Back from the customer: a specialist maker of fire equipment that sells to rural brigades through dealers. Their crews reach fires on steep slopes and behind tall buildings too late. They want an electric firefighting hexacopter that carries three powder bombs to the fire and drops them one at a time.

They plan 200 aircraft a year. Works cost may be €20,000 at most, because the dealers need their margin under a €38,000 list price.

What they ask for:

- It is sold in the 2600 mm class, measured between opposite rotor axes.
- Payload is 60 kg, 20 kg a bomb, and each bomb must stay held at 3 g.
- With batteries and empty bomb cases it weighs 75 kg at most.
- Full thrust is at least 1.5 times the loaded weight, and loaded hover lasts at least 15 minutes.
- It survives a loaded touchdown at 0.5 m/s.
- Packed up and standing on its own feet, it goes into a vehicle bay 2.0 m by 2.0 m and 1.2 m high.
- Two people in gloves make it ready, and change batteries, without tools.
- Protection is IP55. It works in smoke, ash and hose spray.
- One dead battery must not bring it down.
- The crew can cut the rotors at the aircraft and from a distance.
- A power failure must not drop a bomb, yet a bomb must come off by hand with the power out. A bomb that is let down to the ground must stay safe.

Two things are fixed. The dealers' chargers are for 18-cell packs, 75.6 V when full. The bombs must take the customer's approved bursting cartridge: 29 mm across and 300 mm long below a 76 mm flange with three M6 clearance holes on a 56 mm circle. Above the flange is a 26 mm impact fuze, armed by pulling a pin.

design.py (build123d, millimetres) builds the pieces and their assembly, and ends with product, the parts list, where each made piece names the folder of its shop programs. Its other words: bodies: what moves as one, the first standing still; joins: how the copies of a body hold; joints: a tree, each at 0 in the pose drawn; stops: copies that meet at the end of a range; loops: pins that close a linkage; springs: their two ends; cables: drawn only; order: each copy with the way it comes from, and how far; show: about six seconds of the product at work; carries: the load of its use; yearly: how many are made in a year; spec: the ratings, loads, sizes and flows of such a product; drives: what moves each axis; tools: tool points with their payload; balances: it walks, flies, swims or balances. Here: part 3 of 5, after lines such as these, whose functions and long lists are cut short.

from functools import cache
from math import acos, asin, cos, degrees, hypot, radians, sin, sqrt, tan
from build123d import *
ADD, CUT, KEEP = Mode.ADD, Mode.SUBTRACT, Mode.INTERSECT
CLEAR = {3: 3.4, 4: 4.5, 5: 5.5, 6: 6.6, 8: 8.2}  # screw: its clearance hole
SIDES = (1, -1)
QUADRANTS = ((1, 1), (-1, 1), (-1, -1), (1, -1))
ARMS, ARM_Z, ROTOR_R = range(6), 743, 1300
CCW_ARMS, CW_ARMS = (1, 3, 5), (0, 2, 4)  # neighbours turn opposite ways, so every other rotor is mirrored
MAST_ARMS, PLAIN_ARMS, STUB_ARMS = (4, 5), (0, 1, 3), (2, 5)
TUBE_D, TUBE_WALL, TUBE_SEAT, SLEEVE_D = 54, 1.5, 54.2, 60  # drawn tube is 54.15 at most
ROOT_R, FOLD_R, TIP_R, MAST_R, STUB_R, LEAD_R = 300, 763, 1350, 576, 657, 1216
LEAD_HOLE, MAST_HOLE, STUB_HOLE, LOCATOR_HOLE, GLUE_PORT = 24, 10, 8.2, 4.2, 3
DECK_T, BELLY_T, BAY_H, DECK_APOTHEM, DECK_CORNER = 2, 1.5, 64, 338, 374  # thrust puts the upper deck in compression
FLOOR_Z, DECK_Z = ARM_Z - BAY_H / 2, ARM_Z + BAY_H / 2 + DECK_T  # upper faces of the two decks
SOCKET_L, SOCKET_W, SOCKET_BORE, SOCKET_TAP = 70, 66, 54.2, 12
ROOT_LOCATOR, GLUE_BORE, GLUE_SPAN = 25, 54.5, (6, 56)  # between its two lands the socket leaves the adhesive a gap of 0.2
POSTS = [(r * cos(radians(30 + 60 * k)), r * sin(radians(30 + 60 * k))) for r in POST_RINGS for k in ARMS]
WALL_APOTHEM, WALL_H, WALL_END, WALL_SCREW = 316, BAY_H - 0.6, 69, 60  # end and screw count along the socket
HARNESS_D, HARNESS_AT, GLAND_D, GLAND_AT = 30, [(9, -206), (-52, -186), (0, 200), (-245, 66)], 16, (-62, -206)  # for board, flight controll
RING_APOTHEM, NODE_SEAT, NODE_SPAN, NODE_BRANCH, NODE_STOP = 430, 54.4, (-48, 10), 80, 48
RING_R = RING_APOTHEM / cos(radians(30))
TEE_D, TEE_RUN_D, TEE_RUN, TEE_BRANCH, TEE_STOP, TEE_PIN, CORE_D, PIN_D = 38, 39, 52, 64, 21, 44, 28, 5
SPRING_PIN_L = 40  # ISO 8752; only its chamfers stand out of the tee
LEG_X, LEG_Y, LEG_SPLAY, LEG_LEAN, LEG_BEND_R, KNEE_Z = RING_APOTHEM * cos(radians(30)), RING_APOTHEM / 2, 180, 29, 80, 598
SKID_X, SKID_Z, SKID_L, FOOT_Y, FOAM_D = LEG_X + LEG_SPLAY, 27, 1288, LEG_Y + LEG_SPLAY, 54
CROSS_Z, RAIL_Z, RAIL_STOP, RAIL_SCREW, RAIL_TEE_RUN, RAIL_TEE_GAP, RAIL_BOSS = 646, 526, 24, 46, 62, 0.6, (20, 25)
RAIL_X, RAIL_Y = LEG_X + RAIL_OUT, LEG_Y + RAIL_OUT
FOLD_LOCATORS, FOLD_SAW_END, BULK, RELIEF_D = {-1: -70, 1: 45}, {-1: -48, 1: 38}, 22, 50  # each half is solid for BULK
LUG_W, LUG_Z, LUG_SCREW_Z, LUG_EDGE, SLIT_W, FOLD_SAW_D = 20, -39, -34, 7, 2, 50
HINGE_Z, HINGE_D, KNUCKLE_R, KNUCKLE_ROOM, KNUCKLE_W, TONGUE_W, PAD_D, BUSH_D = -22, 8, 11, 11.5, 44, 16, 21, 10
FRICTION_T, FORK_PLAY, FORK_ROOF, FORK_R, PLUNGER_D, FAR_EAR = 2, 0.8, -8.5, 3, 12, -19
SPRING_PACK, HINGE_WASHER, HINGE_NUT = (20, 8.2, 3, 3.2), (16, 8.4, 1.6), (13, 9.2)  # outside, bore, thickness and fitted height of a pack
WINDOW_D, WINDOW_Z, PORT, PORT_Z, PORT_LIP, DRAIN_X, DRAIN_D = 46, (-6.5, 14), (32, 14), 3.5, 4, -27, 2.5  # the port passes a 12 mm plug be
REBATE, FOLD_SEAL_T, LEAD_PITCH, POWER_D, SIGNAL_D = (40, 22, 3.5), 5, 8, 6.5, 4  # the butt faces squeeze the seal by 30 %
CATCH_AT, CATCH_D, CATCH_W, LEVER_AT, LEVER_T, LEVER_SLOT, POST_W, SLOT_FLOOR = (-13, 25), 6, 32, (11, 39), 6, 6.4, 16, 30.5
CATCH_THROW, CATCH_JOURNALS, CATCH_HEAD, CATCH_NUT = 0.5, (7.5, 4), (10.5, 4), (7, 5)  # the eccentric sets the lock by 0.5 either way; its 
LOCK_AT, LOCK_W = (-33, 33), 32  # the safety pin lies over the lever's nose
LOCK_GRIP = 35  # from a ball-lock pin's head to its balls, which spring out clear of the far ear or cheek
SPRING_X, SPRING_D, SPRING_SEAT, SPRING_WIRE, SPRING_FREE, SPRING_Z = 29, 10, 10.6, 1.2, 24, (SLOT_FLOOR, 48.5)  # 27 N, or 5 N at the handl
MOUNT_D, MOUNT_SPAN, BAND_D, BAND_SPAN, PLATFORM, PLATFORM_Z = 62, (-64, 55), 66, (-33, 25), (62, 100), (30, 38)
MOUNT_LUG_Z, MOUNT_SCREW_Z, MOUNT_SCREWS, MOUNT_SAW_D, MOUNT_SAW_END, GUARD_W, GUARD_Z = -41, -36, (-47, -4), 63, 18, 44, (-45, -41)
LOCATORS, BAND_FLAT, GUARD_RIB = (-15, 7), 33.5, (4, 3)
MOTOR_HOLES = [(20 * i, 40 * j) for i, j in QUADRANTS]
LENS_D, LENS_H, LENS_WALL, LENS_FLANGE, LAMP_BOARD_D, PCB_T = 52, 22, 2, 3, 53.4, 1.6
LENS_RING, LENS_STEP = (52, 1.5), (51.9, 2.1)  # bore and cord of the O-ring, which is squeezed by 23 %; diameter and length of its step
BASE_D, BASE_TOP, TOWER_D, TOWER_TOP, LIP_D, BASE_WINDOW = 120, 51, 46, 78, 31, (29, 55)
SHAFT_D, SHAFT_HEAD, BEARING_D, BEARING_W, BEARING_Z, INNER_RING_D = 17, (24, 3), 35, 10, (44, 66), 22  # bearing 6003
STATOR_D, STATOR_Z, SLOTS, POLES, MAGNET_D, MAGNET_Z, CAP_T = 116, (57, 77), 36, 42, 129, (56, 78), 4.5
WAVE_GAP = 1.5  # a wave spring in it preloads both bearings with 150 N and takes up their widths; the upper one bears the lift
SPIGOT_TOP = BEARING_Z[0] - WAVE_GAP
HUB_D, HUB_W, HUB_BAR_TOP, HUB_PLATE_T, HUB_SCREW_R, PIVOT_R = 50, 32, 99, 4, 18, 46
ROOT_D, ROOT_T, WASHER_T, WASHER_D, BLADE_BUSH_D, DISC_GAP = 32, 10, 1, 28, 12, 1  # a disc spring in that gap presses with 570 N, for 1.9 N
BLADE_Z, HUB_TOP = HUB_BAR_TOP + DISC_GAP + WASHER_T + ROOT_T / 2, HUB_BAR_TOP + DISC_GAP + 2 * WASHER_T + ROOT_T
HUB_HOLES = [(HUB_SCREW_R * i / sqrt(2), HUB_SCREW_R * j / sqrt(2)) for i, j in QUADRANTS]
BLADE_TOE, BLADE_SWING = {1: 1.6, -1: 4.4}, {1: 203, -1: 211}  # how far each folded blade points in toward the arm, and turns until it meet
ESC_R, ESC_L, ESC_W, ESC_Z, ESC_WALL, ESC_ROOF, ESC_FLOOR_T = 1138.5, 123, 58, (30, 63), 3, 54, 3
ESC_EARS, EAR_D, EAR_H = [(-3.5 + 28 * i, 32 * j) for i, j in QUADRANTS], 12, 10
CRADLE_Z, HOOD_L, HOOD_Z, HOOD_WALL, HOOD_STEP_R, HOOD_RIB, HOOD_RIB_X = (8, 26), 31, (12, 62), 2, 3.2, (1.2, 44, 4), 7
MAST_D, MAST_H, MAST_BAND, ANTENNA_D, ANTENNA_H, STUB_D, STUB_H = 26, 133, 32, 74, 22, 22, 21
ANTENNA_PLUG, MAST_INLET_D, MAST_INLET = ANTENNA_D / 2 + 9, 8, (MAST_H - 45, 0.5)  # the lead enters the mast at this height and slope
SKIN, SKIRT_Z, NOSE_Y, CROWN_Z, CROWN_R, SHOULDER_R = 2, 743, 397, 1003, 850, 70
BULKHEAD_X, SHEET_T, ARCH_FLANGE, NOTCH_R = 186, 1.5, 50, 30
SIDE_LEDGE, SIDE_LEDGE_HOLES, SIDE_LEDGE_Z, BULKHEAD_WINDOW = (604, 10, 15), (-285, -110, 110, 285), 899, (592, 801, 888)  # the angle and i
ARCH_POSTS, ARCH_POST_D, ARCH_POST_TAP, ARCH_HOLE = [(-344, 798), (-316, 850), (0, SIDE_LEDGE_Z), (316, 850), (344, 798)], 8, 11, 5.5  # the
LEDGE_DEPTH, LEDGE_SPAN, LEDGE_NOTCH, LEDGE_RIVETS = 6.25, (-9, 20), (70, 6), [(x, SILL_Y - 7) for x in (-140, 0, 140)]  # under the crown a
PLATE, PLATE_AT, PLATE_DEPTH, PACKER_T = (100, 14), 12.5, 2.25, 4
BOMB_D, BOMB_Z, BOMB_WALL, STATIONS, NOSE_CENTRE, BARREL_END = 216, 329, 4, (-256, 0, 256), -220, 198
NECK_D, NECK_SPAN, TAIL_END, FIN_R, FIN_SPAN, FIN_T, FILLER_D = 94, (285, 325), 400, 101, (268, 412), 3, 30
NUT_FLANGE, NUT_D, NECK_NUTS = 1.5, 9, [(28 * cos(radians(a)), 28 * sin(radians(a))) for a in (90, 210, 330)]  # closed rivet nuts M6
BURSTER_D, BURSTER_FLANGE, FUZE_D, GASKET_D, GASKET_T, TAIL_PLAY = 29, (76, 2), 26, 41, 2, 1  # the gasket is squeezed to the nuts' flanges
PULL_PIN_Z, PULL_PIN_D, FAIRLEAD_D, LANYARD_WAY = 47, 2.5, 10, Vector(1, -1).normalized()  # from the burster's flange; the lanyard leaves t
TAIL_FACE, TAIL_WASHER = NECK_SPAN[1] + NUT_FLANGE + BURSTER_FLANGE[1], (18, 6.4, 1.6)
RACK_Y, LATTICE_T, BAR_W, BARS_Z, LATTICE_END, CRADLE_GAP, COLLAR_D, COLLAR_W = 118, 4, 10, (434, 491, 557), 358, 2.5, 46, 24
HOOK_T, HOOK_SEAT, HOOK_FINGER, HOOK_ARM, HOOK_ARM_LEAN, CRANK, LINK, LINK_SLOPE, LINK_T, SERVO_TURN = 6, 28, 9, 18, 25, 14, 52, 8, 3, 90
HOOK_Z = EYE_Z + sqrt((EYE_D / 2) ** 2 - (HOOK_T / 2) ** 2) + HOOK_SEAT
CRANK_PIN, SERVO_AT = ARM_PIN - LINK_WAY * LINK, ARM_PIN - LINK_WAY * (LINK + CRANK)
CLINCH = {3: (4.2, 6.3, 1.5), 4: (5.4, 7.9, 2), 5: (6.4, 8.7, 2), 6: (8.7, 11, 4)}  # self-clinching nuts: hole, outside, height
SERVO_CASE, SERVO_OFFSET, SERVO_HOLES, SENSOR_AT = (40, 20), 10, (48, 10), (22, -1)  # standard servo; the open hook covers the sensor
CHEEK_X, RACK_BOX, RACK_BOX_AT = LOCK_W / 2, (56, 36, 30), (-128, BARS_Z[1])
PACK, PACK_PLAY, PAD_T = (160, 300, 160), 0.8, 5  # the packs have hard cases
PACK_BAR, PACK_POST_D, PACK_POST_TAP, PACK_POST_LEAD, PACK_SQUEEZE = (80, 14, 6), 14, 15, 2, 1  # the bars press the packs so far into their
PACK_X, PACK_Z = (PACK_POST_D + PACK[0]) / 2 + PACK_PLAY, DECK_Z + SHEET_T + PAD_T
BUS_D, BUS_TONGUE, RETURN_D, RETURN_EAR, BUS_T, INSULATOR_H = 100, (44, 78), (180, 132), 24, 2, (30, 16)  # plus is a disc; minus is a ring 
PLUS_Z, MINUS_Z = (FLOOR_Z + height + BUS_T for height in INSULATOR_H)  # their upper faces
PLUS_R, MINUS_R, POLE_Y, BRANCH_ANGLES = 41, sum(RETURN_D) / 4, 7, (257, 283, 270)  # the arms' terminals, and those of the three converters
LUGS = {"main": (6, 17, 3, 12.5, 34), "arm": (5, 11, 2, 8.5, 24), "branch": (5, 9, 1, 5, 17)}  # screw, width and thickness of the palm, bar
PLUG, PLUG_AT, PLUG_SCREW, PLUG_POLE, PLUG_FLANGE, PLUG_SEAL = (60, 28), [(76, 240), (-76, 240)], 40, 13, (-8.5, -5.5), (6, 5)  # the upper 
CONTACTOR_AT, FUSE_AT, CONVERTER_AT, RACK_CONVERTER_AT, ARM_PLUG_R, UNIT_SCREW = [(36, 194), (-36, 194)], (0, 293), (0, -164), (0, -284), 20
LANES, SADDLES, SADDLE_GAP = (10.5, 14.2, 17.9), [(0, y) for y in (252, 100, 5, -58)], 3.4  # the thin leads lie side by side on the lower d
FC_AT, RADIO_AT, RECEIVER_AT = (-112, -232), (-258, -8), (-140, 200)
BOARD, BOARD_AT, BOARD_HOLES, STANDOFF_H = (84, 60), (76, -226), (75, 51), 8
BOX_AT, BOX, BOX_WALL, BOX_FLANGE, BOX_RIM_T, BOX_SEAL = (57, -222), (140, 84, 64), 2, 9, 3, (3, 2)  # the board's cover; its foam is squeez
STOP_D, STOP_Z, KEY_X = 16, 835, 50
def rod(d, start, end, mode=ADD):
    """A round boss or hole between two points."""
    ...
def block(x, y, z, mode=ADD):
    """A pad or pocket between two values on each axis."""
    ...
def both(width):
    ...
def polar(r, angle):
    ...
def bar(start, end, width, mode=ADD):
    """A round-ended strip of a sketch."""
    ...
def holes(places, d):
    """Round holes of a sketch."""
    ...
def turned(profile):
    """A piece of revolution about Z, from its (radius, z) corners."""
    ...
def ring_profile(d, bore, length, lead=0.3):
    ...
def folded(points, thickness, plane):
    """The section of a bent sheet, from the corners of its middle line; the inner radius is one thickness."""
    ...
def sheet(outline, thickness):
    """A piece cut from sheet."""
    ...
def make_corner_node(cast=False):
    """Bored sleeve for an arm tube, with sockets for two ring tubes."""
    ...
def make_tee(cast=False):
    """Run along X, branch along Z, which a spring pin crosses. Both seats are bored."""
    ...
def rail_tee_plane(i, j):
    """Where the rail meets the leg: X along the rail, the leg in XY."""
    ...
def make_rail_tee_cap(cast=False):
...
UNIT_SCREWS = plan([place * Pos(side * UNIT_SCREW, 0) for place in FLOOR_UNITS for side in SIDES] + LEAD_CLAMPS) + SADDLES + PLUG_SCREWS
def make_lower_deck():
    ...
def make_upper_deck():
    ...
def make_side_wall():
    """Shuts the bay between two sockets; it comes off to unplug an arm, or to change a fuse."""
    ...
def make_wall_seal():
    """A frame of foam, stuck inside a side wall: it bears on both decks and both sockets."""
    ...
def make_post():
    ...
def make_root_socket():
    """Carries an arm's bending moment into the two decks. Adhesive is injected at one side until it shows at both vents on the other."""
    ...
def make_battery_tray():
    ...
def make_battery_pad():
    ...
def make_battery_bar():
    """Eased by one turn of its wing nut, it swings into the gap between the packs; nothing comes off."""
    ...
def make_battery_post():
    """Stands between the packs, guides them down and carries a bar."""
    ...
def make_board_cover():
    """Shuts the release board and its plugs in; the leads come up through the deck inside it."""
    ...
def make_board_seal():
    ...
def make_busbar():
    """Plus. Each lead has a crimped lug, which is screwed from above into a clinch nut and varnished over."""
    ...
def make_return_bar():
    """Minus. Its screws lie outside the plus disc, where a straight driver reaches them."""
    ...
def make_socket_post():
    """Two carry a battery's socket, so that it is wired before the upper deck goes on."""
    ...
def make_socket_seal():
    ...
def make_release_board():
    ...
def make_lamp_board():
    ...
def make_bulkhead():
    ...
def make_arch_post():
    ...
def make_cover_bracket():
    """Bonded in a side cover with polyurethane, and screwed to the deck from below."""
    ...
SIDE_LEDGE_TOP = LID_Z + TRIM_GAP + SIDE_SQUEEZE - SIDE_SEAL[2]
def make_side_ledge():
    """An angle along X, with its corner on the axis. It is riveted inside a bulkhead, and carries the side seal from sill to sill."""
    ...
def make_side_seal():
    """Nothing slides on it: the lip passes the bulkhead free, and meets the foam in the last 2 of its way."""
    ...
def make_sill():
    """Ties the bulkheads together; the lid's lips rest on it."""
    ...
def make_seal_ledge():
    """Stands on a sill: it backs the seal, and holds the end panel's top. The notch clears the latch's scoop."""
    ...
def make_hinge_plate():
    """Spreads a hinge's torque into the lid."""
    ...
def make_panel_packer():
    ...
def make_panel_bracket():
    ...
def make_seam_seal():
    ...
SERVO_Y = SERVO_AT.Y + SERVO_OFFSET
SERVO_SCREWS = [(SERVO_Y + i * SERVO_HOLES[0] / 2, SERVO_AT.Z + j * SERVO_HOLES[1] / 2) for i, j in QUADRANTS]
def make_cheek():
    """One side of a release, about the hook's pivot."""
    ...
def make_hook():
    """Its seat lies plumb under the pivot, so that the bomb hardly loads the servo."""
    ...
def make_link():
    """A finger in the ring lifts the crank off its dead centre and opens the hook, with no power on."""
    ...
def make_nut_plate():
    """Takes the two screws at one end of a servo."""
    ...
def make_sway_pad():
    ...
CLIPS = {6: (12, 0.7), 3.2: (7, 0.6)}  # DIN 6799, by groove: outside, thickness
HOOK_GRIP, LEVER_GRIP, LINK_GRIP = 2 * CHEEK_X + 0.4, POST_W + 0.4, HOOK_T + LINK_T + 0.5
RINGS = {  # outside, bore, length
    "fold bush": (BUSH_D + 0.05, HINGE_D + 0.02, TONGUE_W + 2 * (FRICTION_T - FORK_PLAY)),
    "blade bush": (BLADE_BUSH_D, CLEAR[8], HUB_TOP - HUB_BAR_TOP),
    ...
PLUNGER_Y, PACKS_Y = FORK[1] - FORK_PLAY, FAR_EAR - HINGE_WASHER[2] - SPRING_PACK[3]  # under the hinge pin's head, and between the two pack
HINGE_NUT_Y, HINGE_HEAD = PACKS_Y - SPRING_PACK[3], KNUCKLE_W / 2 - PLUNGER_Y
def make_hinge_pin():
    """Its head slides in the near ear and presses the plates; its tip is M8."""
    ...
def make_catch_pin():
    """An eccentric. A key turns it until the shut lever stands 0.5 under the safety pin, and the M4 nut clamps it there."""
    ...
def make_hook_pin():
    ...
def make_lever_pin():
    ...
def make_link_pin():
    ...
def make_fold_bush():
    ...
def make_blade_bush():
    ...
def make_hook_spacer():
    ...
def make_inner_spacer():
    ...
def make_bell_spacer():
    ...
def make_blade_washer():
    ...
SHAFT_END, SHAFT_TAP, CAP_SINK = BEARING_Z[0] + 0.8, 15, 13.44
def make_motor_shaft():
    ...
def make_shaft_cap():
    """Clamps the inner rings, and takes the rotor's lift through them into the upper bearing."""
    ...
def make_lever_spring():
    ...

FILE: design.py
# ---------------------------------------------------------------- bought parts


def socket_screw(d, length, head, key):
    """head: its corners from the shank up; the socket lies in its top."""
    top = head[-1][1]
    with BuildPart() as screw:
        add(turned([(0, -length), (d / 2 - 0.4, -length), (d / 2, 0.4 - length), *head, (0, top)]))
        with BuildSketch(Plane.XY.offset(top)):
            RegularPolygon(key / 2, 6, major_radius=False)
        extrude(amount=-0.4 * d, mode=CUT)
    return screw.part


@cache
def cap_screw(d, length):
    r = {3: 5.5, 4: 7, 5: 8.5, 6: 10}[d] / 2
    return socket_screw(d, length, [(d / 2, 0), (r, 0), (r, d)], {3: 2.5, 4: 3, 5: 4, 6: 5}[d])


@cache
def button_screw(d, length):
    r = {3: 5.7, 4: 7.6, 5: 9.5, 6: 10.5, 8: 14}[d] / 2
    return socket_screw(d, length, [(d / 2, 0), (r, 0), (r, 0.1 * d), (0.75 * r, 0.38 * d), (0.45 * r, 0.55 * d)], {3: 2, 4: 2.5, 5: 3, 6: 4, 8: 5}[d])


def sunk_screw(d, length):
    return socket_screw(d, length, [(d / 2, (d - CAP_SINK) / 2), (CAP_SINK / 2, 0)], 4)


def nut(d, flats, height):
    with BuildPart() as piece:
        with BuildSketch():
            RegularPolygon(flats / 2, 6, major_radius=False)
            holes([(0, 0)], d)
        extrude(amount=height)
    return piece.part


def clinch_nut(d):
    hole, outside, height = CLINCH[d]
    return turned([(d / 2, -0.9), (hole / 2, -0.9), (hole / 2, 0), (outside / 2, 0), (outside / 2, height), (d / 2, height)])


def disc_spring(d, bore, thickness, height):
    """As fitted, with its rim on z = 0."""
    return turned([(bore / 2, height - thickness), (d / 2, 0), (d / 2, thickness), (bore / 2, height)])


def wave_spring():
    """As fitted: three crests up and three down."""
    with BuildPart() as piece:
        add(sleeve(BEARING_D - 0.5, LIP_D - 1, WAVE_GAP))
        for turn, z in ((0, 0.5), (60, -0.5)):
            with BuildSketch(Plane.XY.offset(z)), PolarLocations(BEARING_D / 2, 3, turn):
                Rectangle(12, 14)
            extrude(amount=WAVE_GAP, mode=CUT)
    return piece.part


def safety_pin():
    """Ball-lock pin: the shank points to -Z, and the release button lies in its head."""
    r, tip = PIN_D / 2, -LOCK_GRIP - 6
    return turned([(0, tip), (r - 0.8, tip), (r, tip + 0.8), (r, 0), (4.5, 0), (4.5, 8), (6.5, 9), (6.5, 11), (2, 11), (2, 14), (0, 14)])


def wing_nut():
    with BuildPart() as piece:
        Cone(5, 4, 6.5, align=(Align.CENTER, Align.CENTER, Align.MIN))
        with BuildSketch(Plane.XZ):
            for side in SIDES:
                Polygon(*[(side * x, z) for x, z in ((3, 2), (9.5, 6), (12.5, 11.5), (8.5, 13), (3, 6))][::side], align=None)
        extrude(amount=1, both=True)
        rod(5, (0, 0, 0), (0, 0, 13), CUT)
    return piece.part


def rivet(d, grip):
    r, h = 0.87 * d, 0.6 * d
    return turned([(0, h), (0.6 * r, 0.7 * h), (r, 0), (d / 2, 0), (d / 2, -grip), (r, -grip), (0.6 * r, -grip - 0.7 * h), (0, -grip - h)])


def e_clip(groove):
    outside, thickness = CLIPS[groove]
    with BuildSketch() as outline:
        Circle(outside / 2)
        holes([(0, 0)], groove)
        Rectangle(outside, 0.85 * groove, align=(Align.MIN, Align.CENTER), mode=CUT)
    return sheet(outline.sketch, thickness)


def sleeve(d, bore, length):
    return turned([(bore / 2, 0), (d / 2, 0), (d / 2, length), (bore / 2, length)])


def stator():
    """Laminated core on a spoked hub, with 36 coils and the sealed socket for the phases below."""
    low, top = STATOR_Z
    with BuildPart() as piece:
        with BuildSketch(Plane.XY.offset(low)):
            Circle(43)
            Circle(38, mode=CUT)
            with PolarLocations(32, 6):
                Rectangle(14, 5)
            Circle(TOWER_D / 2 + 4)
            Circle(TOWER_D / 2, mode=CUT)
        extrude(amount=top - low)
        with BuildSketch(Plane.XY.offset(low - 4)):
            with PolarLocations(49.5, SLOTS):
                Rectangle(STATOR_D / 2 - 41.5, 6.4)
        extrude(amount=top - low + 8)
        block((-50, -44), both(24), (40, low - 3))
    return piece.part


def magnet_ring():
    with BuildPart() as piece:
        with BuildSketch(Plane.XY.offset(MAGNET_Z[0])):
            Circle(MAGNET_D / 2)
            Circle(MAGNET_D / 2 - 2.5, mode=CUT)
            with PolarLocations(STATOR_D / 2 + 2.6, POLES):
                Rectangle(4, 7)
        extrude(amount=MAGNET_Z[1] - MAGNET_Z[0])
    return piece.part

STAGE_END = ESC_L / 2 - 6


def power_stage():
    """Potted whole, with a thermal pad on top; its leads leave the resin at the motor's end."""
    with BuildPart() as piece:
        with BuildSketch(Plane.XY.offset(ESC_Z[0] + 1)):
            RectangleRounded(2 * STAGE_END, 46, 3)
        extrude(amount=ESC_ROOF - ESC_Z[0] - 2)
        block((8 - STAGE_END, STAGE_END - 16), both(40), (ESC_ROOF - 1, ESC_ROOF))
    return piece.part


# Size and sockets of each boxed unit
CONTACTOR = (60, 38, 44), [(side * 30, 11, z) for z in (27, 8) for side in SIDES] + [(0, 11, 44)]  # a main pole and a socket for the coil's supply at each end, stop circuit
FUSE_MODULE = (140, 30, 34), [(side * x, -15, z) for x, z in ((63, 24.25), (25, 27), (LANES[0], 5)) for side in SIDES] + [(20, -15, 5), (0, -15, 30)]  # for each pack: in, out and branch; rack's branch, data
CONVERTER = (84, 52, 22), [(side * x, 26, z) for x, z in ((LANES[0], 5), (32, 16), (20, 14)) for side in SIDES] + [(-42, side * 8, 12) for side in SIDES]  # for each half: plus, minus, coil and flight controller
RACK_CONVERTER = (96, 44, 26), [(34, 22, 5), (44, 22, 16), (20, 22, 20), (-34, 22, 5)]  # plus, minus, 12 V, enable
FLIGHT_CONTROLLER = (72, 48, 18), [(36, y, 9) for y in (18, 6, -6, -18)] + [(-36, 0, 9)]  # two supplies, bus, board, radio
ARM_PLUG = (64, 30, 34), [(-32, y, z) for y, z in ((POLE_Y, 17), (-POLE_Y, 17), (0, 28))]  # plus, minus and CAN; the arm's plugs go in opposite them
LEAD_PLUG, SIGNAL_PLUG, PLUG_NOSE = (12, 32, 14), (10, 30, 7), 8  # diameter, length, and length of the nose
RECEIVER = (40, 30, 18), [(20, -side * 6, 12) for side in SIDES] + [(side * 6, 15, 12) for side in SIDES]  # two contactors, two poles of the stop button
RADIO = (56, 76, 22), [(4, 38, 12), (18, 38, 12), (10, -38, 12)]  # two antennas, flight controller


def unit(size, ports=(), screwed=False):
    """A boxed unit on z = 0; ports are the middles of its sockets, which stand out 4."""
    with BuildPart() as piece:
        Box(*size, align=(Align.CENTER, Align.CENTER, Align.MIN))
        fillet(piece.edges().filter_by(Axis.Z), 4)
        for x, y, z in ports:
            block((x - 4, x + 4), (y - 4, y + 4), (z - 4, z + 4))
        for side in SIDES if screwed else ():
            rod(4, (side * UNIT_SCREW, 0, 0), (side * UNIT_SCREW, 0, 8), CUT)
    return piece.part


def radio():
    with BuildPart() as piece:
        add(unit(*RADIO))
        block(both(40), both(40), (22, 32))
        rod(37, (0, 0, 24), (0, 0, 32), CUT)
        rod(16, (0, 0, 24), (0, 0, 31))
        with BuildSketch(Plane.XY.offset(24)), PolarLocations(12, 7):
            Rectangle(11, 2, rotation=25)
        extrude(amount=6)
    return piece.part


def arm_connector():
    """Fused, with three sockets in its outer end."""
    (length, width, height), ports = ARM_PLUG
    with BuildPart() as piece:
        add(unit(*ARM_PLUG, screwed=True))
        block((-length / 2 + 6, 0), both(12), (height, height + 3))
        for (_, y, z), (_, _, nose) in zip(ports, (LEAD_PLUG, LEAD_PLUG, SIGNAL_PLUG)):
            rod(PLUG_NOSE, (length / 2, y, z), (length / 2 - nose - 1, y, z), CUT)
    return piece.part


def lead_plug(d, length, nose):
    """On the end of an arm's lead, and thin enough to pass the lead hole and both fold ports."""
    return turned([(0, -nose), (PLUG_NOSE / 2 - 0.5, -nose), (PLUG_NOSE / 2, 0.5 - nose), (PLUG_NOSE / 2, 0), (d / 2, 0), (d / 2, length - 10), (d / 2 - 2, length), (0, length)])


def cable_lug(screw, width, thickness, barrel, reach):
    """Its palm lies on z = 0, and its barrel along X."""
    with BuildPart() as piece:
        with BuildSketch():
            bar((0, 0), (width / 2 + 2, 0), width)
            holes([(0, 0)], screw + 0.3)
        extrude(amount=thickness)
        rod(barrel, (screw + 3, 0, barrel / 2), (reach, 0, barrel / 2))
    return piece.part


def terminal_screw(d, length):
    """With its captive conical washer, whose underside is z = 0."""
    r, washer = {5: 8.5, 6: 10}[d] / 2, d / 4
    return socket_screw(d, length, [(d / 2, 0), (d + 0.5, 0), (d + 0.5, washer / 2), (r, washer), (r, washer + d)], d - 1)


def lead_clamp():
    """Grips a main lead, which runs along X."""
    height = MINUS_Z - FLOOR_Z + LUGS["main"][3] / 2
    with BuildPart() as piece:
        block(both(12), both(12), (0, height))
        rod(17, (-6, 0, height), (6, 0, height))
        rod(11, (-6, 0, height), (6, 0, height), CUT)
        rod(4, (0, 0, 0), (0, 0, 8), CUT)
    return piece.part


def saddle():
    """Its two wings hold the thin leads down on the deck."""
    with BuildPart() as piece:
        block(both(2 * LANES[2] + 8), both(8), (0, SADDLE_GAP + 2))
        for side in SIDES:
            block((side * (LANES[0] - 2), side * (LANES[2] + 2)), both(8), (0, SADDLE_GAP), CUT)
        rod(9, (0, 0, 0), (0, 0, 8))
        rod(4, (0, 0, 0), (0, 0, 8), CUT)
    return piece.part


def data_hub():
    with BuildPart() as piece:
        with BuildSketch():
            RegularPolygon(36, 6, major_radius=False, rotation=30)
        extrude(amount=-14)
        with BuildSketch(Plane.XY.offset(-3)), PolarLocations(36, 6):
            Rectangle(8, 26)
        extrude(amount=-8)
    return piece.part


def battery():
    width, length, height = PACK
    with BuildPart() as pack:
        Box(*PACK, align=(Align.CENTER, Align.CENTER, Align.MIN))
        fillet(pack.edges().filter_by(Axis.Z), 12)
        chamfer(pack.edges().group_by(Axis.Z)[-1], 4)
        extrude(folded([(-70, height), (-50, height + 20), (50, height + 20), (70, height)], 4, Plane.YZ), 12, both=True)
        block(both(56), (length / 2, length / 2 + 6), (height - 50, height - 26))
    return pack.part


def battery_connector():
    """Flanged socket with its plug in it, and a terminal for each pole below. z counts from the top of the upper deck."""
    low, top = PLUG_FLANGE
    with BuildPart() as piece:
        with BuildSketch():
            RectangleRounded(*PLUG, 3)
        extrude(amount=30, both=True)
        with BuildSketch(Plane.XY.offset(low)):
            RectangleRounded(2 * PLUG_SCREW + 10, PLUG[1] + 2 * PLUG_SEAL[0], 4)
            holes([(side * PLUG_SCREW, 0) for side in SIDES], CLEAR[4])
        extrude(amount=top - low)
        for side in SIDES:
            block([side * PLUG_POLE + x for x in both(18)], both(12), (MINUS_Z - 2 - DECK_Z, -30))
    return piece.part


def insulator(height):
    return turned([(0, 7), (2.5, 7), (2.5, 0), (8, 0), (8, height), (2.5, height), (2.5, height + 9), (0, height + 9)])


def grommet():
    """The leads pierce its membrane, which closes round them."""
    r = HARNESS_D / 2
    return turned([(0, -1), (r - 2.5, -1), (r - 2.5, -DECK_T - 2), (r, -DECK_T - 2), (r + 1, -DECK_T), (r, -DECK_T), (r, 0), (r + 3, 0), (r + 3, 2), (r - 2.5, 2), (r - 2.5, 0), (0, 0)])


def lead_grommet():
    """Shuts the hole in the outer tube round the leads; z counts from the tube's axis."""
    r, low, top = LEAD_HOLE / 2, 20.5, 29
    return turned([(0, top - 0.8), (r - 1.2, top - 0.8), (r - 1.2, low), (r + 0.8, low), (r, low + 1.8), (r, top - 1.8), (r + 0.8, top), (0, top)])


def root_plug():
    """Shuts the bay off from an arm's tube. It is slit, and closes round the leads after they are plugged in."""
    r = TUBE_D / 2 - TUBE_WALL
    return turned([(0, -2), (r + 3, -2), (r + 3, 0), (r, 0), (r, 3), (r + 0.4, 5), (r - 1, 9), (r - 3, 9), (r - 3, 0), (0, 0)])


def mast_grommet():
    """Its membrane closes round the antenna's lead. z counts from the tube's axis."""
    r, low, top = MAST_HOLE / 2, TUBE_D / 2 - 3.5, TUBE_D / 2 + 1.5
    return turned([(0, top - 1), (r - 2, top - 1), (r - 2, low), (r - 0.3, low), (r + 0.5, low + 1.2), (r, low + 1.4), (r, top - 1.5), (r + 2, top - 1.5), (r + 2, top), (0, top)])


def o_ring(bore, cord):
    with BuildPart() as piece:
        Torus((bore + cord) / 2, cord / 2)
    return piece.part


def gland():
    return turned([(4.2, -8), (GLAND_D / 2, -8), (GLAND_D / 2, 0), (10.7, 0), (10.7, 20), (7.6, 25), (4.2, 25)])


def stop_button():
    return turned([(0, -30), (STOP_D / 2, -30), (STOP_D / 2, 0), (11, 0), (11, 3), (6, 3), (6, 8), (12, 8), (12, 12), (8, 15), (0, 15)])


def key_switch():
    """With the key taken out."""
    with BuildPart() as piece:
        add(turned([(0, -30), (STOP_D / 2, -30), (STOP_D / 2, 0), (10, 0), (10, 3), (8, 5), (0, 5)]))
        block(both(1.6), both(7), (0, 5), CUT)
    return piece.part


def antenna():
    with BuildPart() as piece:
        Cylinder(ANTENNA_D / 2, ANTENNA_H, align=(Align.CENTER, Align.CENTER, Align.MIN))
        fillet(piece.edges().group_by(Axis.Z)[-1], 6)
        chamfer(piece.edges().group_by(Axis.Z)[0], 3)
        rod(7, (0, 0, 12), (-ANTENNA_PLUG, 0, 12))
        rod(9, (-ANTENNA_PLUG, 0, 17), (-ANTENNA_PLUG, 0, -4))
    return piece.part


def stub_antenna():
    with BuildPart() as piece:
        rod(STUB_D, (0, 0, -TUBE_D / 2 - STUB_H), (0, 0, -20))
        fillet(piece.edges().group_by(Axis.Z)[0], 3)
        rod(TUBE_D + 0.1, (-STUB_D, 0, 0), (STUB_D, 0, 0), CUT)
        rod(8, (0, 0, -TUBE_D / 2 - 1), (0, 0, 4 - TUBE_D / 2))
    return piece.part


def hinge_leaf(side):
    """The panel's leaf (1) has the pin and the outer knuckles; the lid's (-1) has the middle one."""
    with BuildPart() as leaf:
        block(both(40), (side * 4.3, side * (LEAF_REACH + 6)), (0, 2))
        for a, b in ((-20, -7), (7, 20)) if side > 0 else ((-6.8, 6.8),):
            rod(8, (a, 0, HINGE_RISE), (b, 0, HINGE_RISE))
            block((a, b), (0, side * 5), (0, 2))
        rod(4 if side > 0 else 3.97, (-20, 0, HINGE_RISE), (20, 0, HINGE_RISE), ADD if side > 0 else CUT)
        for x in LEAF_RIVETS:
            rod(RIVET_HOLE, (x, side * LEAF_REACH, 0), (x, side * LEAF_REACH, 2), CUT)
    return leaf.part


LATCH_T, KEEPER_POST, LATCH_LIFT = 1.2, 59.5, 60


def latch_base():
    _, y, z = LATCH_PIVOT
    with BuildPart() as base:
        block(both(14), (y - 3, 24), (0, LATCH_T))
        block(both(14), (y - 3, y + 3), (0, z))
        rod(6, (-7, y, z), (7, y, z))
        rod(3, (-8.5, y, z), (8.5, y, z))
        for at in LATCH_RIVETS:
            rod(RIVET_HOLE, (0, at, 0), (0, at, LATCH_T), CUT)
    return base.part


def latch_lever():
    """The lever with its wire bail, which lies behind the keeper's post."""
    _, y, z = LATCH_PIVOT
    with BuildPart() as lever:
        block(both(17), (y - 3, 36), (2.5, 10))
        block(both(14.6), (y - 3, 36), (2.5, 10 - LATCH_T), CUT)
        rod(3.1, (-9, y, z), (9, y, z), CUT)
        rod(2.6, (-11.5, KEEPER_POST + 1.32, 2), (11.5, KEEPER_POST + 1.32, 2))
        for side in SIDES:
            rod(2.4, (side * 9, 26, 6), (side * 10, KEEPER_POST + 1.32, 2))
    return lever.part


def latch_keeper():
    """The bail rides down the ramp of its post, and draws the lid onto the seal."""
    seat = LATCH_PLANE.to_local_coords(on_crown(0, KEEPER_Y).origin)
    plane = Plane(seat, (1, 0, 0), LATCH_PLANE.to_local_coords(on_crown(0, KEEPER_Y).offset(1).origin) - seat)
    with BuildPart() as keeper:
        with BuildSketch(Plane.YZ), Locations((KEEPER_POST, 0)):
            Polygon((-2.5, -12), (0, -12), (0, 2.2), (-2, 6), (-2.5, 6), align=None)
        extrude(amount=7, both=True)
        split(bisect_by=plane.offset(0.5))
        with BuildSketch(plane):
            with Locations((0, -3)):
                RectangleRounded(24, 19, 2)
            holes([(x, 0) for x in KEEPER_RIVETS], RIVET_HOLE)
        extrude(amount=LATCH_T)
    return keeper.part


SERVO_FACE, SERVO_BACK = CHEEK_X - 9, CHEEK_X + 30


def servo_case():
    length, width = SERVO_CASE
    with BuildPart() as case:
        with BuildSketch(Plane.YZ.offset(SERVO_FACE)), Locations((SERVO_Y, SERVO_AT.Z)):
            RectangleRounded(length, width, 2)
        extrude(amount=SERVO_BACK - SERVO_FACE)
        with BuildSketch(Plane.YZ.offset(CHEEK_X)):
            with Locations((SERVO_Y, SERVO_AT.Z)):
                Rectangle(length + 15, width)
            holes(SERVO_SCREWS, CLEAR[3])
        extrude(amount=2.5)
        rod(6.1, SERVO_AT + (SERVO_FACE, 0, 0), SERVO_AT + (SERVO_FACE + 8, 0, 0), CUT)
    return case.part


def servo_output():
    """Splined shaft with its metal horn."""
    with BuildPart() as output:
        with BuildSketch(Plane.YZ):
            bar((SERVO_AT.Y, SERVO_AT.Z), (CRANK_PIN.Y, CRANK_PIN.Z), 11)
            holes([(CRANK_PIN.Y, CRANK_PIN.Z)], PIN_D)
        extrude(amount=HOOK_T / 2, both=True)
        rod(6, SERVO_AT, SERVO_AT + (SERVO_FACE + 7.9, 0, 0))
    return output.part


def rack_box():
    with BuildPart() as piece:
        block(both(RACK_BOX[0]), (0, RACK_BOX[1]), both(RACK_BOX[2]))
        for side in SIDES:
            rod(3, (side * 12, 0, 0), (side * 12, 8, 0), CUT)
    return piece.part


def burster():
    """Along Z from the face of its flange: the cartridge lies in the powder, and its head in the tail."""
    (d, flange), r, pin = BURSTER_FLANGE, BURSTER_D / 2, Vector(0, 0, PULL_PIN_Z)
    with BuildPart() as piece:
        add(turned([(0, -300), (r - 3, -300), (r, -297), (r, 0), (d / 2, 0), (d / 2, flange), (FUZE_D / 2, flange), (FUZE_D / 2, PULL_PIN_Z - 7), (5, PULL_PIN_Z - 7), (5, PULL_PIN_Z + 7), (0, PULL_PIN_Z + 7)]))
        rod(PULL_PIN_D, pin - LANYARD_WAY * r, pin + LANYARD_WAY * r, CUT)
        for x, y in NECK_NUTS:
            rod(CLEAR[6], (x, y, 0), (x, y, flange), CUT)
    return piece.part


def burster_pin():
    """Keeps the burster safe until the lanyard in its eye draws it."""
    with BuildPart() as piece:
        with BuildSketch(Plane.XY.offset(PULL_PIN_Z)), Locations(LANYARD_WAY * 9):
            Circle(3.8)
            Circle(2, mode=CUT)
        extrude(amount=PULL_PIN_D / 2 + 0.1, both=True)
        rod(PULL_PIN_D, LANYARD_WAY * -8 + (0, 0, PULL_PIN_Z), LANYARD_WAY * 6 + (0, 0, PULL_PIN_Z))
    return piece.part


def rivet_nut():
    """As set: its bulge lies under the wall."""
    r = NUT_D / 2
    return turned([(3, NUT_FLANGE), (r + 2, NUT_FLANGE), (r + 2, 0), (r, 0), (r, -BOMB_WALL - 0.3), (r + 1.5, -BOMB_WALL - 0.3), (r + 1.5, -BOMB_WALL - 2), (r, -BOMB_WALL - 2), (r, -15), (0, -15), (0, -13), (3, -13)])


# ---------------------------------------------------------------- places

UP, DOWN, RIGHT, LEFT, BACK, FRONT = (Vector(v) for v in ((0, 0, 1), (0, 0, -1), (1, 0, 0), (-1, 0, 0), (0, 1, 0), (0, -1, 0)))
HALF_TURNS = (Rot(0, 0, 0), Rot(0, 0, 180))


def on_arm(n, r=0, y=0, z=0):
    return Pos(0, 0, ARM_Z) * Rot(0, 0, 60 * n) * Pos(r, y, z)


def at_rotor(n, x=0, y=0, z=0):
    return on_arm(n, ROTOR_R + x, y, z)


def at_fold(n, x=0, y=0, z=0):
    return on_arm(n, FOLD_R + x, y, z)


def at_hook(x, offset=(0, 0, 0)):
    return Pos(Vector(x, 0, HOOK_Z) + offset)


def pin_way(station):
    """The safety pins pull out toward the nearer side."""
    return RIGHT if station > 0 else LEFT


def on_neck(station, x=0, y=0, z=0):
    return Pos(station, NECK_SPAN[1], BOMB_Z) * Rot(-90, 0, 0) * Pos(x, y, z)


def outward(n, turn=0):
    return Vector(polar(1, 60 * n + turn))


def facing(z, x=None):
    """Turns a piece's Z that way, and its X if given."""
    return (Plane((0, 0, 0), x_dir=x, z_dir=z) if x else Plane((0, 0, 0), z_dir=z)).location


def hand(n):
    return 1 if n in CCW_ARMS else -1


def at_pivot(n, side, z):
    return at_rotor(n, 0, side * hand(n) * PIVOT_R, z)


def folded_blade(n, side):
    return at_pivot(n, side, BLADE_Z) * Rot(0, 0, 180 + side * hand(n) * BLADE_TOE[side])


TEES = ([Pos(i * LEG_X, j * LEG_Y, ARM_Z) * facing(DOWN, (-j * LEG_Y, i * LEG_X, 0)) for i, j in QUADRANTS]
        + [Pos(i * LEG_X, j * LEG_Y, CROSS_Z) * facing(LEFT * i, UP) for i, j in QUADRANTS]
        + [Pos(i * SKID_X, j * FOOT_Y, SKID_Z) * facing(UP, BACK) for i, j in QUADRANTS])
COLLARS = [Pos(i * RAIL_X, j * (RACK_Y + LATTICE_T), RAIL_Z) * facing(BACK * j, LEFT * j) for i, j in QUADRANTS]
FOLD_SCREWS = [*fold_screws(-1), *fold_screws(1)]
TRAY_SCREWS, ROD_POSTS = [POSTS[k] for k in (0, 2, 3, 5)], [POSTS[k] for k in (1, 4)]
BULKHEAD_SCREWS, TOP_SCREWS = [POSTS[k] for k in (6, 11, 8, 9)], [POSTS[k] for k in (7, 10)]
BELLY_Z, BOARD_Z, DAMPER_T, BAR_Z, BAR_T = FLOOR_Z - BELLY_T, DECK_Z - DECK_T + STANDOFF_H, 6, PACK_Z + PACK[2], PACK_BAR[2]
ROD_L, STUD_L, STUD_DEPTH = 30, 25, 11
BOMB_TOP, LINK_X = BOMB_Z + BOMB_D / 2, -HOOK_T / 2 - 0.25 - LINK_T
TERMINALS = {"main": PLUS_MAINS + MINUS_MAINS, "arm": PLUS_ARMS + MINUS_ARMS, "branch": BRANCHES}
ARM_SOCKETS = [Vector(ARM_PLUG_R - x, y, FLOOR_Z - ARM_Z + z) for x, y, z in ARM_PLUG[1]]  # along the arm
LEDGE_PLACE = Pos(BULKHEAD_X, 0, SIDE_LEDGE_TOP) * facing(DOWN, FRONT)
INNER_SCREWS = [(BULKHEAD_X - SHEET_T * (z == SIDE_LEDGE_Z), y, z) for y, z in ARCH_POSTS]  # the middle one goes through the side ledge too


def screwed_lugs(*kinds):
    return [place * Pos(0, 0, LUGS[kind][2]) for kind in kinds for place in TERMINALS[kind]]


def under_bar(places):
    return [place * Pos(0, 0, -BUS_T) * facing(DOWN) for place in places]


if __name__ == "__main__":
    node, ring_tube, tee, rail_tee_body, rail_tee_cap = make_corner_node(), make_ring_tube(), make_tee(), make_rail_tee(), make_rail_tee_cap()
    right_leg, left_leg, skid, foam, cross_rail, side_rail = make_right_leg(), make_left_leg(), make_skid(), make_skid_sleeve(), make_cross_rail(), make_side_rail()
    inner_tube, outer_tube, socket, post, wall = make_inner_tube(), make_outer_tube(), make_root_socket(), make_post(), make_side_wall()
    fold_inner, fold_outer, lever, spring, fold_bush = make_fold_inner(), make_fold_outer(), make_fold_lever(), make_lever_spring(), make_fold_bush()
    hinge_pin, catch_pin, hook_pin, lever_pin, link_pin, large_clip, small_clip = make_hinge_pin(), make_catch_pin(), make_hook_pin(), make_lever_pin(), make_link_pin(), e_clip(6), e_clip(3.2)
    mount, base, bell, shaft, shaft_cap, core, magnets = make_motor_mount(), make_motor_base(), make_motor_bell(), make_motor_shaft(), make_shaft_cap(), stator(), magnet_ring()
    inner_spacer, bell_spacer, wave, lock_pin = make_inner_spacer(), make_bell_spacer(), wave_spring(), safety_pin()
    friction_plate, pressure_plate, friction_spring, fold_seal = make_friction_plate(), make_pressure_plate(), disc_spring(*SPRING_PACK), make_fold_seal()
    hinge_washer, hinge_nut, catch_nut, lens_ring, button_nut = sleeve(*HINGE_WASHER), nut(HINGE_D, *HINGE_NUT), nut(4, *CATCH_NUT), o_ring(*LENS_RING), nut(STOP_D, 19, 3)
    arm_plug, power_plug, signal_plug, root_ring, mast_ring, wall_seal = arm_connector(), lead_plug(*LEAD_PLUG), lead_plug(*SIGNAL_PLUG), root_plug(), mast_grommet(), make_wall_seal()
    main_lug, arm_lug, branch_lug, small_screw, large_screw = *(cable_lug(*size) for size in LUGS.values()), terminal_screw(5, 8), terminal_screw(6, 11)
    contactor, clamp, lead_saddle, small_nut, large_nut = unit(*CONTACTOR, screwed=True), lead_clamp(), saddle(), clinch_nut(5), clinch_nut(6)
    socket_post, socket_seal, side_ledge, pull_pin = make_socket_post(), make_socket_seal(), make_side_ledge(), burster_pin()
    arch_post, cover_bracket, side_seal, pack_post = make_arch_post(), make_cover_bracket(), make_side_seal(), make_battery_post()
    inner_ring, outer_ring, cap_sunk = sleeve(22.8, SHAFT_D, BEARING_W), sleeve(BEARING_D, 23, BEARING_W), sunk_screw(6, 16)
    hub, hub_plate, ccw_blade, cw_blade, blade_bush, washer = make_hub(), make_hub_plate(), make_ccw_blade(), make_cw_blade(), make_blade_bush(), make_blade_washer()
    esc_case, esc_floor, cradle, hood, stage = make_controller_case(), make_controller_floor(), make_controller_cradle(), make_lead_hood(), power_stage()
    lens, lamp_board, mast, puck, stub = make_lamp_lens(), make_lamp_board(), make_antenna_mast(), antenna(), stub_antenna()
    arch, cover, bulkhead, sill, bracket, seal = make_arch(), make_side_cover(), make_bulkhead(), make_sill(), make_panel_bracket(), make_seam_seal()
    lattice, collar, cheek, hook, link, hook_spacer, sway_pad = make_lattice(), make_rack_collar(), make_cheek(), make_hook(), make_link(), make_hook_spacer(), make_sway_pad()
    bomb_case, bomb_tail, lug, lug_nut, cartridge, gasket = make_bomb_case(), make_bomb_tail(), make_bomb_lug(), rivet_nut(), burster(), make_neck_gasket()
    servo, horn, brace_rivet, tail_washer = servo_case(), servo_output(), rivet(3, LATTICE_T + SHEET_T), sleeve(*TAIL_WASHER)
    pack, pack_pad, pack_bar, plug, tall_insulator, low_insulator = battery(), make_battery_pad(), make_battery_bar(), battery_connector(), *map(insulator, INSULATOR_H)
    spring_pin, sensor, standoff = sleeve(PIN_D, 3, SPRING_PIN_L), turned(ring_profile(5, 0, 26)), sleeve(4.2, 3, STANDOFF_H)
    lock_nut, wing, ring, fixed_leaf, lid_leaf = nut(5, 8, 6.2), wing_nut(), grommet(), hinge_leaf(1), hinge_leaf(-1)
    pack_rod, post_stud = (turned([(0, -length), (2.5, -length), (2.5, 0), (0, 0)]) for length in (ROD_L, STUD_L))
    cheek_nut, deck_nut, sensor_nut, nut_plate, blade_spring, lead_ring = clinch_nut(4), clinch_nut(3), nut(5, 7, 2.5), make_nut_plate(), disc_spring(25, 12.2, 0.7, DISC_GAP), lead_grommet()
    ledge, hinge_plate, packer = make_seal_ledge(), make_hinge_plate(), make_panel_packer()
    deck_rivet, sill_rivet, latch_rivet = rivet(4, DECK_T + SHEET_T), rivet(3, 2 * SHEET_T), rivet(3, SKIN + LATCH_T)
    lid_rivet, panel_rivet = (rivet(3, 2 + depth + SHEET_T) for depth in (PLATE_DEPTH, LEDGE_DEPTH))

    assembly = Compound(children=[
        *[on_arm(n, RING_R) * node for n in ARMS],  # Corner node
        *[on_arm(n, RING_R) * Rot(0, 0, 120) * Pos(NODE_STOP, 0) * ring_tube for n in ARMS],  # Ring tube
        *[place * tee for place in TEES],  # Tee
        *[place * Pos(0, -SPRING_PIN_L / 2, TEE_PIN) * facing(BACK) * spring_pin for place in TEES],  # Spring pin
        *[turn * Pos(LEG_X, LEG_Y) * right_leg for turn in HALF_TURNS],  # Right leg
        *[turn * Pos(-LEG_X, LEG_Y) * left_leg for turn in HALF_TURNS],  # Left leg
        *[Pos(i * SKID_X, -SKID_L / 2, SKID_Z) * Rot(0, 0, 90) * skid for i in SIDES],  # Skid
        *[Pos(i * SKID_X, -SKID_L / 2, SKID_Z) * Rot(0, 0, 90) * foam for i in SIDES],  # Front sleeve
        *[Pos(i * SKID_X, SKID_L / 2, SKID_Z) * Rot(0, 0, -90) * foam for i in SIDES],  # Rear sleeve
        *[Pos(-CROSS_L / 2, j * LEG_Y, CROSS_Z) * cross_rail for j in SIDES],  # Cross rail
        *[Pos(i * RAIL_X, -RAIL_L / 2, RAIL_Z) * facing(rail_tee_plane(i, 1).z_dir, BACK) * side_rail for i in SIDES],  # Side rail
        *[rail_tee_plane(i, j).location * rail_tee_body for i, j in QUADRANTS],  # Rail tee
        *[rail_tee_plane(i, j).location * rail_tee_cap for i, j in QUADRANTS],  # Rail tee cap

        *[rail_tee_plane(i, j).location * Pos(x, 0, RAIL_BOSS[0]) * button_screw(5, 45) for i, j in QUADRANTS for x in (0, RAIL_SCREW)],  # Rail screw

        *[on_arm(n, ROOT_R) * inner_tube for n in PLAIN_ARMS],  # Inner tube
        on_arm(STUB_ARMS[0], ROOT_R) * make_radio_tube(),  # Radio tube-1
        on_arm(MAST_ARMS[0], ROOT_R) * make_mast_tube(),  # Mast tube-1
        on_arm(MAST_ARMS[1], ROOT_R) * make_mast_radio_tube(),  # Mast radio tube-1
        *[on_arm(n, ROOT_R) * facing(RIGHT) * root_ring for n in ARMS],  # Root plug
        *[on_arm(n, ROOT_R) * socket for n in ARMS],  # Root socket
        *[on_arm(n, ROOT_R + ROOT_LOCATOR, SOCKET_W / 2) * facing(BACK) * button_screw(5, 8) for n in ARMS],  # Root locator
        Pos(0, 0, BELLY_Z) * make_lower_deck(),  # Lower deck-1
        Pos(0, 0, DECK_Z - DECK_T) * make_upper_deck(),  # Upper deck-1
        *[Pos(x, y, FLOOR_Z) * post for x, y in POSTS],  # Post
        *[on_arm(n) * Rot(0, 0, 30) * wall for n in ARMS],  # Side wall
        *[on_arm(n) * Rot(0, 0, 30) * Pos(WALL_APOTHEM - SHEET_T / 2, 0) * facing(LEFT, BACK) * wall_seal for n in ARMS],  # Wall seal
        *[on_arm(n, ROOT_R + WALL_SCREW, side * (SOCKET_W / 2 + SHEET_T)) * facing(BACK * side) * button_screw(4, 6) for n in ARMS for side in SIDES],  # Wall screw
        *[Pos(Vector(at) + UP * BELLY_Z) * facing(DOWN) * button_screw(5, 10) for at in ROOT_SCREWS + POSTS],  # Belly screw
        *[Pos(Vector(at) + UP * DECK_Z) * button_screw(5, 10) for at in ROOT_SCREWS + TOP_SCREWS],  # Deck screw
        *[Pos(x, y, DECK_Z + SHEET_T) * button_screw(5, 12) for x, y in TRAY_SCREWS + BULKHEAD_SCREWS],  # Post screw

        *[Pos(x, y, FLOOR_Z) * tall_insulator for x, y in PLUS_INSULATORS],  # Tall insulator
        *[Pos(x, y, FLOOR_Z) * low_insulator for x, y in MINUS_INSULATORS],  # Insulator
        Pos(0, 0, PLUS_Z - BUS_T) * make_busbar(),  # Busbar-1
        Pos(0, 0, MINUS_Z - BUS_T) * make_return_bar(),  # Return bar-1
        *[Pos(x, y, BELLY_Z) * facing(DOWN) * button_screw(5, 8) for x, y in PLUS_INSULATORS + MINUS_INSULATORS],  # Insulator screw
        *[Pos(x, y, z) * lock_nut for z, places in ((PLUS_Z, PLUS_INSULATORS), (MINUS_Z, MINUS_INSULATORS)) for x, y in places],  # Busbar nut
        *[place * main_lug for place in TERMINALS["main"]],  # Main lug
        *[place * arm_lug for place in TERMINALS["arm"]],  # Arm lug
        *[place * branch_lug for place in TERMINALS["branch"]],  # Branch lug
        *[place * large_screw for place in screwed_lugs("main")],  # Main screw
        *[place * small_screw for place in screwed_lugs("arm", "branch")],  # Terminal screw
        *[place * large_nut for place in under_bar(TERMINALS["main"])],  # Main nut
        *[place * small_nut for place in under_bar(TERMINALS["arm"] + BRANCHES)],  # Terminal nut
        *[place * clamp for place in LEAD_CLAMPS],  # Lead clamp
        *[Pos(x, y, FLOOR_Z) * lead_saddle for x, y in SADDLES],  # Saddle
        *[place * contactor for place in CONTACTORS],  # Contactor
        Pos(*FUSE_AT, FLOOR_Z) * unit(*FUSE_MODULE, screwed=True),  # Fuse module-1
        Pos(*CONVERTER_AT, FLOOR_Z) * unit(*CONVERTER, screwed=True),  # Converter-1
        Pos(*RACK_CONVERTER_AT, FLOOR_Z) * unit(*RACK_CONVERTER, screwed=True),  # Rack converter-1
        *[on_arm(n, ARM_PLUG_R, 0, FLOOR_Z - ARM_Z) * arm_plug for n in ARMS],  # Arm connector
        *[on_arm(n, *at) * facing(RIGHT) * power_plug for n in ARMS for at in ARM_SOCKETS[:2]],  # Lead plug
        *[on_arm(n, *ARM_SOCKETS[2]) * facing(RIGHT) * signal_plug for n in ARMS],  # Signal plug
        *[Pos(x, y, BELLY_Z) * facing(DOWN) * button_screw(4, 8) for x, y in UNIT_SCREWS],  # Unit screw
        Pos(*GLAND_AT, BELLY_Z) * facing(DOWN) * gland(),  # Gland-1
        Pos(*GLAND_AT, FLOOR_Z) * nut(GLAND_D, 22, 4),  # Gland nut-1
        Pos(0, 0, DECK_Z - DECK_T) * data_hub(),  # Data hub-1
        *[Pos(x, y, DECK_Z) * ring for x, y in HARNESS_AT],  # Grommet
        *[Pos(x, y, DECK_Z) * plug for x, y in PLUG_AT],  # Battery connector
        *[Pos(x, y, FLOOR_Z) * socket_post for x, y in PLUG_SCREWS],  # Socket post
        *[Pos(x, y, DECK_Z + PLUG_FLANGE[1]) * socket_seal for x, y in PLUG_AT],  # Socket seal
        *[Pos(x, y, DECK_Z + PLUG_FLANGE[1]) * button_screw(4, 10) for x, y in PLUG_SCREWS],  # Connector screw
        Pos(*FC_AT, DECK_Z) * unit((68, 44, DAMPER_T)),  # Damper-1
        Pos(*FC_AT, DECK_Z + DAMPER_T) * unit(*FLIGHT_CONTROLLER),  # Flight controller-1
        Pos(*RADIO_AT, DECK_Z) * radio(),  # Radio-1
        Pos(*RECEIVER_AT, DECK_Z) * unit(*RECEIVER),  # Stop receiver-1
        *[Pos(x, y, DECK_Z - DECK_T) * standoff for x, y in BOARD_POSTS],  # Standoff
        Pos(*BOARD_AT, BOARD_Z) * make_release_board(),  # Release board-1
        *[Pos(x, y, BOARD_Z + PCB_T) * cap_screw(3, 8) for x, y in BOARD_POSTS],  # Board screw
        Pos(*BOX_AT, DECK_Z) * make_board_seal(),  # Board seal-1
        Pos(*BOX_AT, DECK_Z + BOX_SEAL[1]) * make_board_cover(),  # Board cover-1
        *[Pos(x, y, DECK_Z - DECK_T) * facing(DOWN) * deck_nut for x, y in BOX_SCREWS],  # Board cover nut
        *[Pos(x, y, DECK_Z + BOX_SEAL[1] + BOX_RIM_T) * cap_screw(3, 10) for x, y in BOX_SCREWS],  # Board cover screw
        Pos(0, 0, DECK_Z) * make_battery_tray(),  # Battery tray-1
        *[turn * Pos(PACK_X, 0, DECK_Z + SHEET_T) * pack_pad for turn in HALF_TURNS],  # Battery pad
        *[Pos(i * PACK_X, 0, PACK_Z) * pack for i in SIDES],  # Battery
        *[Pos(x, y, DECK_Z - DECK_T - STUD_DEPTH + STUD_L) * post_stud for x, y in ROD_POSTS],  # Post stud
        *[Pos(x, y, DECK_Z + SHEET_T) * pack_post for x, y in ROD_POSTS],  # Battery post
        *[Pos(x, y, BAR_Z - PACK_SQUEEZE - STUD_DEPTH + ROD_L) * pack_rod for x, y in ROD_POSTS],  # Battery rod
        *[Pos(x, y, BAR_Z) * pack_bar for x, y in ROD_POSTS],  # Battery bar
        *[Pos(x, y, BAR_Z + BAR_T) * wing for x, y in ROD_POSTS],  # Wing nut

        *[on_arm(n, MAST_R) * mast for n in MAST_ARMS],  # Antenna mast
        *[on_arm(n, MAST_R) * mast_ring for n in MAST_ARMS],  # Mast grommet
        *[on_arm(n, MAST_R, 0, MAST_H) * puck for n in MAST_ARMS],  # Satellite antenna
        *[on_arm(n, STUB_R) * stub for n in STUB_ARMS],  # Radio antenna

        *[at_fold(n) * fold_inner for n in ARMS],  # Fold inner
        *[at_fold(n) * fold_outer for n in ARMS],  # Fold outer
        *[at_fold(n, x, LUG_W / 2, LUG_SCREW_Z) * facing(BACK) * cap_screw(4, 20) for n in ARMS for x in FOLD_SCREWS],  # Fold screw
        *[at_fold(n, 0, RINGS["fold bush"][2] / 2, HINGE_Z) * facing(FRONT) * fold_bush for n in ARMS],  # Fold bush
        *[at_fold(n, 0, side * TONGUE_W / 2, HINGE_Z) * facing(BACK * side, RIGHT) * friction_plate for n in ARMS for side in SIDES],  # Friction plate
        *[at_fold(n, 0, PLUNGER_Y - FRICTION_T, HINGE_Z) * facing(BACK, RIGHT) * pressure_plate for n in ARMS],  # Pressure plate
        *[at_fold(n, 0, PACKS_Y, HINGE_Z) * facing(BACK * side) * friction_spring for n in ARMS for side in SIDES],  # Friction spring
        *[at_fold(n, REBATE[2], 0, PORT_Z) * facing(LEFT, FRONT * side) * fold_seal for n in ARMS for side in SIDES],  # Fold seal
        *[at_fold(n, FOLD_LOCATORS[half], side * BAND_FLAT) * facing(BACK * side) * button_screw(4, 8) for n in ARMS for half in (-1, 1) for side in SIDES],  # Fold locator
        *[at_fold(n, LOCK_AT[0], LOCK_W / 2, LOCK_AT[1]) * facing(BACK) * lock_pin for n in ARMS],  # Fold safety pin
        *[at_fold(n, 0, PLUNGER_Y, HINGE_Z) * facing(FRONT) * hinge_pin for n in ARMS],  # Hinge pin
        *[at_fold(n, 0, FAR_EAR, HINGE_Z) * facing(FRONT) * hinge_washer for n in ARMS],  # Hinge washer
        *[at_fold(n, 0, HINGE_NUT_Y, HINGE_Z) * facing(FRONT) * hinge_nut for n in ARMS],  # Hinge nut
        *[at_fold(n, CATCH_AXIS[0], CATCH_W / 2, CATCH_AXIS[1]) * facing(FRONT, (THROW_WAY.X, 0, THROW_WAY.Y)) * catch_pin for n in ARMS],  # Catch pin
        *[at_fold(n, CATCH_AXIS[0], -CATCH_W / 2, CATCH_AXIS[1]) * facing(FRONT) * catch_nut for n in ARMS],  # Catch nut
        *[at_fold(n, LEVER_AT[0], LEVER_T / 2, LEVER_AT[1]) * Rot(90, 0, 0) * lever for n in ARMS],  # Fold lever
        *[at_fold(n, LEVER_AT[0], POST_W / 2, LEVER_AT[1]) * facing(FRONT) * lever_pin for n in ARMS],  # Lever pin
        *[at_fold(n, LEVER_AT[0], POST_W / 2 - LEVER_GRIP - 0.05, LEVER_AT[1]) * facing(FRONT, DOWN) * small_clip for n in ARMS],  # Lever clip
        *[at_fold(n, SPRING_X, 0, SPRING_Z[0]) * spring for n in ARMS],  # Lever spring
        *[on_arm(n, OUTER_R) * outer_tube for n in ARMS],  # Outer tube
        *[on_arm(n, LEAD_R) * lead_ring for n in ARMS],  # Lead grommet

        *[on_arm(n, ESC_R) * esc_case for n in ARMS],  # Controller case
        *[on_arm(n, ESC_R) * stage for n in ARMS],  # Power stage
        *[on_arm(n, ESC_R, 0, TUBE_D / 2) * esc_floor for n in ARMS],  # Controller floor
        *[on_arm(n, ESC_R) * cradle for n in ARMS],  # Controller cradle
        *[on_arm(n, ESC_R + x, y, CRADLE_Z[0]) * facing(DOWN) * cap_screw(4, 30) for n in ARMS for x, y in ESC_EARS],  # Cradle screw
        *[on_arm(n, ESC_R + ESC_L / 2) * hood for n in ARMS],  # Lead hood
        *[at_rotor(n) * mount for n in ARMS],  # Motor mount
        *[at_rotor(n, x, LUG_W / 2, MOUNT_SCREW_Z) * facing(BACK) * cap_screw(4, 20) for n in ARMS for x in MOUNT_SCREWS],  # Mount screw
        *[at_rotor(n, x, side * BAND_FLAT) * facing(BACK * side) * button_screw(4, 8) for n in ARMS for side in SIDES for x in LOCATORS],  # Mount locator
        *[on_arm(n, TIP_R) * Plane.YZ.location * lamp_board for n in ARMS],  # Lamp board
        *[at_rotor(n, MOUNT_SPAN[1]) * Plane.YZ.location * lens for n in ARMS],  # Lamp lens
        *[on_arm(n, TIP_R + PCB_T + LENS_STEP[1] / 2) * Plane.YZ.location * lens_ring for n in ARMS],  # Lens ring
        *[at_rotor(n, MOUNT_SPAN[1] + LENS_FLANGE, 0, MOUNT_SCREW_Z) * facing(RIGHT) * button_screw(4, 10) for n in ARMS],  # Lens screw

        *[at_rotor(n) * base for n in ARMS],  # Motor base
        *[at_rotor(n, x, y, PLATFORM_Z[0]) * facing(DOWN) * cap_screw(6, 20) for n in ARMS for x, y in MOTOR_HOLES],  # Motor screw
        *[at_rotor(n) * core for n in ARMS],  # Stator
        *[at_rotor(n, 0, 0, z) * outer_ring for n in ARMS for z in BEARING_Z],  # Bearing outer
        *[at_rotor(n, 0, 0, z) * inner_ring for n in ARMS for z in BEARING_Z],  # Bearing inner
        *[at_rotor(n, 0, 0, SPIGOT_TOP) * wave for n in ARMS],  # Wave spring
        *[at_rotor(n, 0, 0, BEARING_Z[0] + BEARING_W) * inner_spacer for n in ARMS],  # Inner spacer
        *[at_rotor(n, 0, 0, BEARING_Z[1] + BEARING_W) * bell_spacer for n in ARMS],  # Bell spacer
        *[at_rotor(n) * bell for n in ARMS],  # Motor bell
        *[at_rotor(n) * magnets for n in ARMS],  # Magnet ring
        *[at_rotor(n) * shaft for n in ARMS],  # Motor shaft
        *[at_rotor(n, 0, 0, BEARING_Z[0] - CAP_T) * facing(DOWN) * shaft_cap for n in ARMS],  # Shaft cap
        *[at_rotor(n, 0, 0, BEARING_Z[0] - CAP_T) * facing(DOWN) * cap_sunk for n in ARMS],  # Shaft screw
        *[at_rotor(n) * hub for n in ARMS],  # Hub
        *[at_rotor(n, 0, 0, HUB_TOP) * hub_plate for n in ARMS],  # Hub plate
        *[at_rotor(n, x, y, HUB_TOP + HUB_PLATE_T) * button_screw(5, 35) for n in ARMS for x, y in HUB_HOLES],  # Hub screw
        *[folded_blade(n, side) * ccw_blade for n in CCW_ARMS for side in SIDES],  # CCW blade
        *[folded_blade(n, side) * cw_blade for n in CW_ARMS for side in SIDES],  # CW blade
        *[at_pivot(n, side, HUB_BAR_TOP) * blade_bush for n in ARMS for side in SIDES],  # Blade bush
        *[at_pivot(n, side, HUB_BAR_TOP) * blade_spring for n in ARMS for side in SIDES],  # Blade spring
        *[at_pivot(n, side, z) * washer for n in ARMS for z in (HUB_BAR_TOP + DISC_GAP, HUB_TOP - WASHER_T) for side in SIDES],  # Blade washer
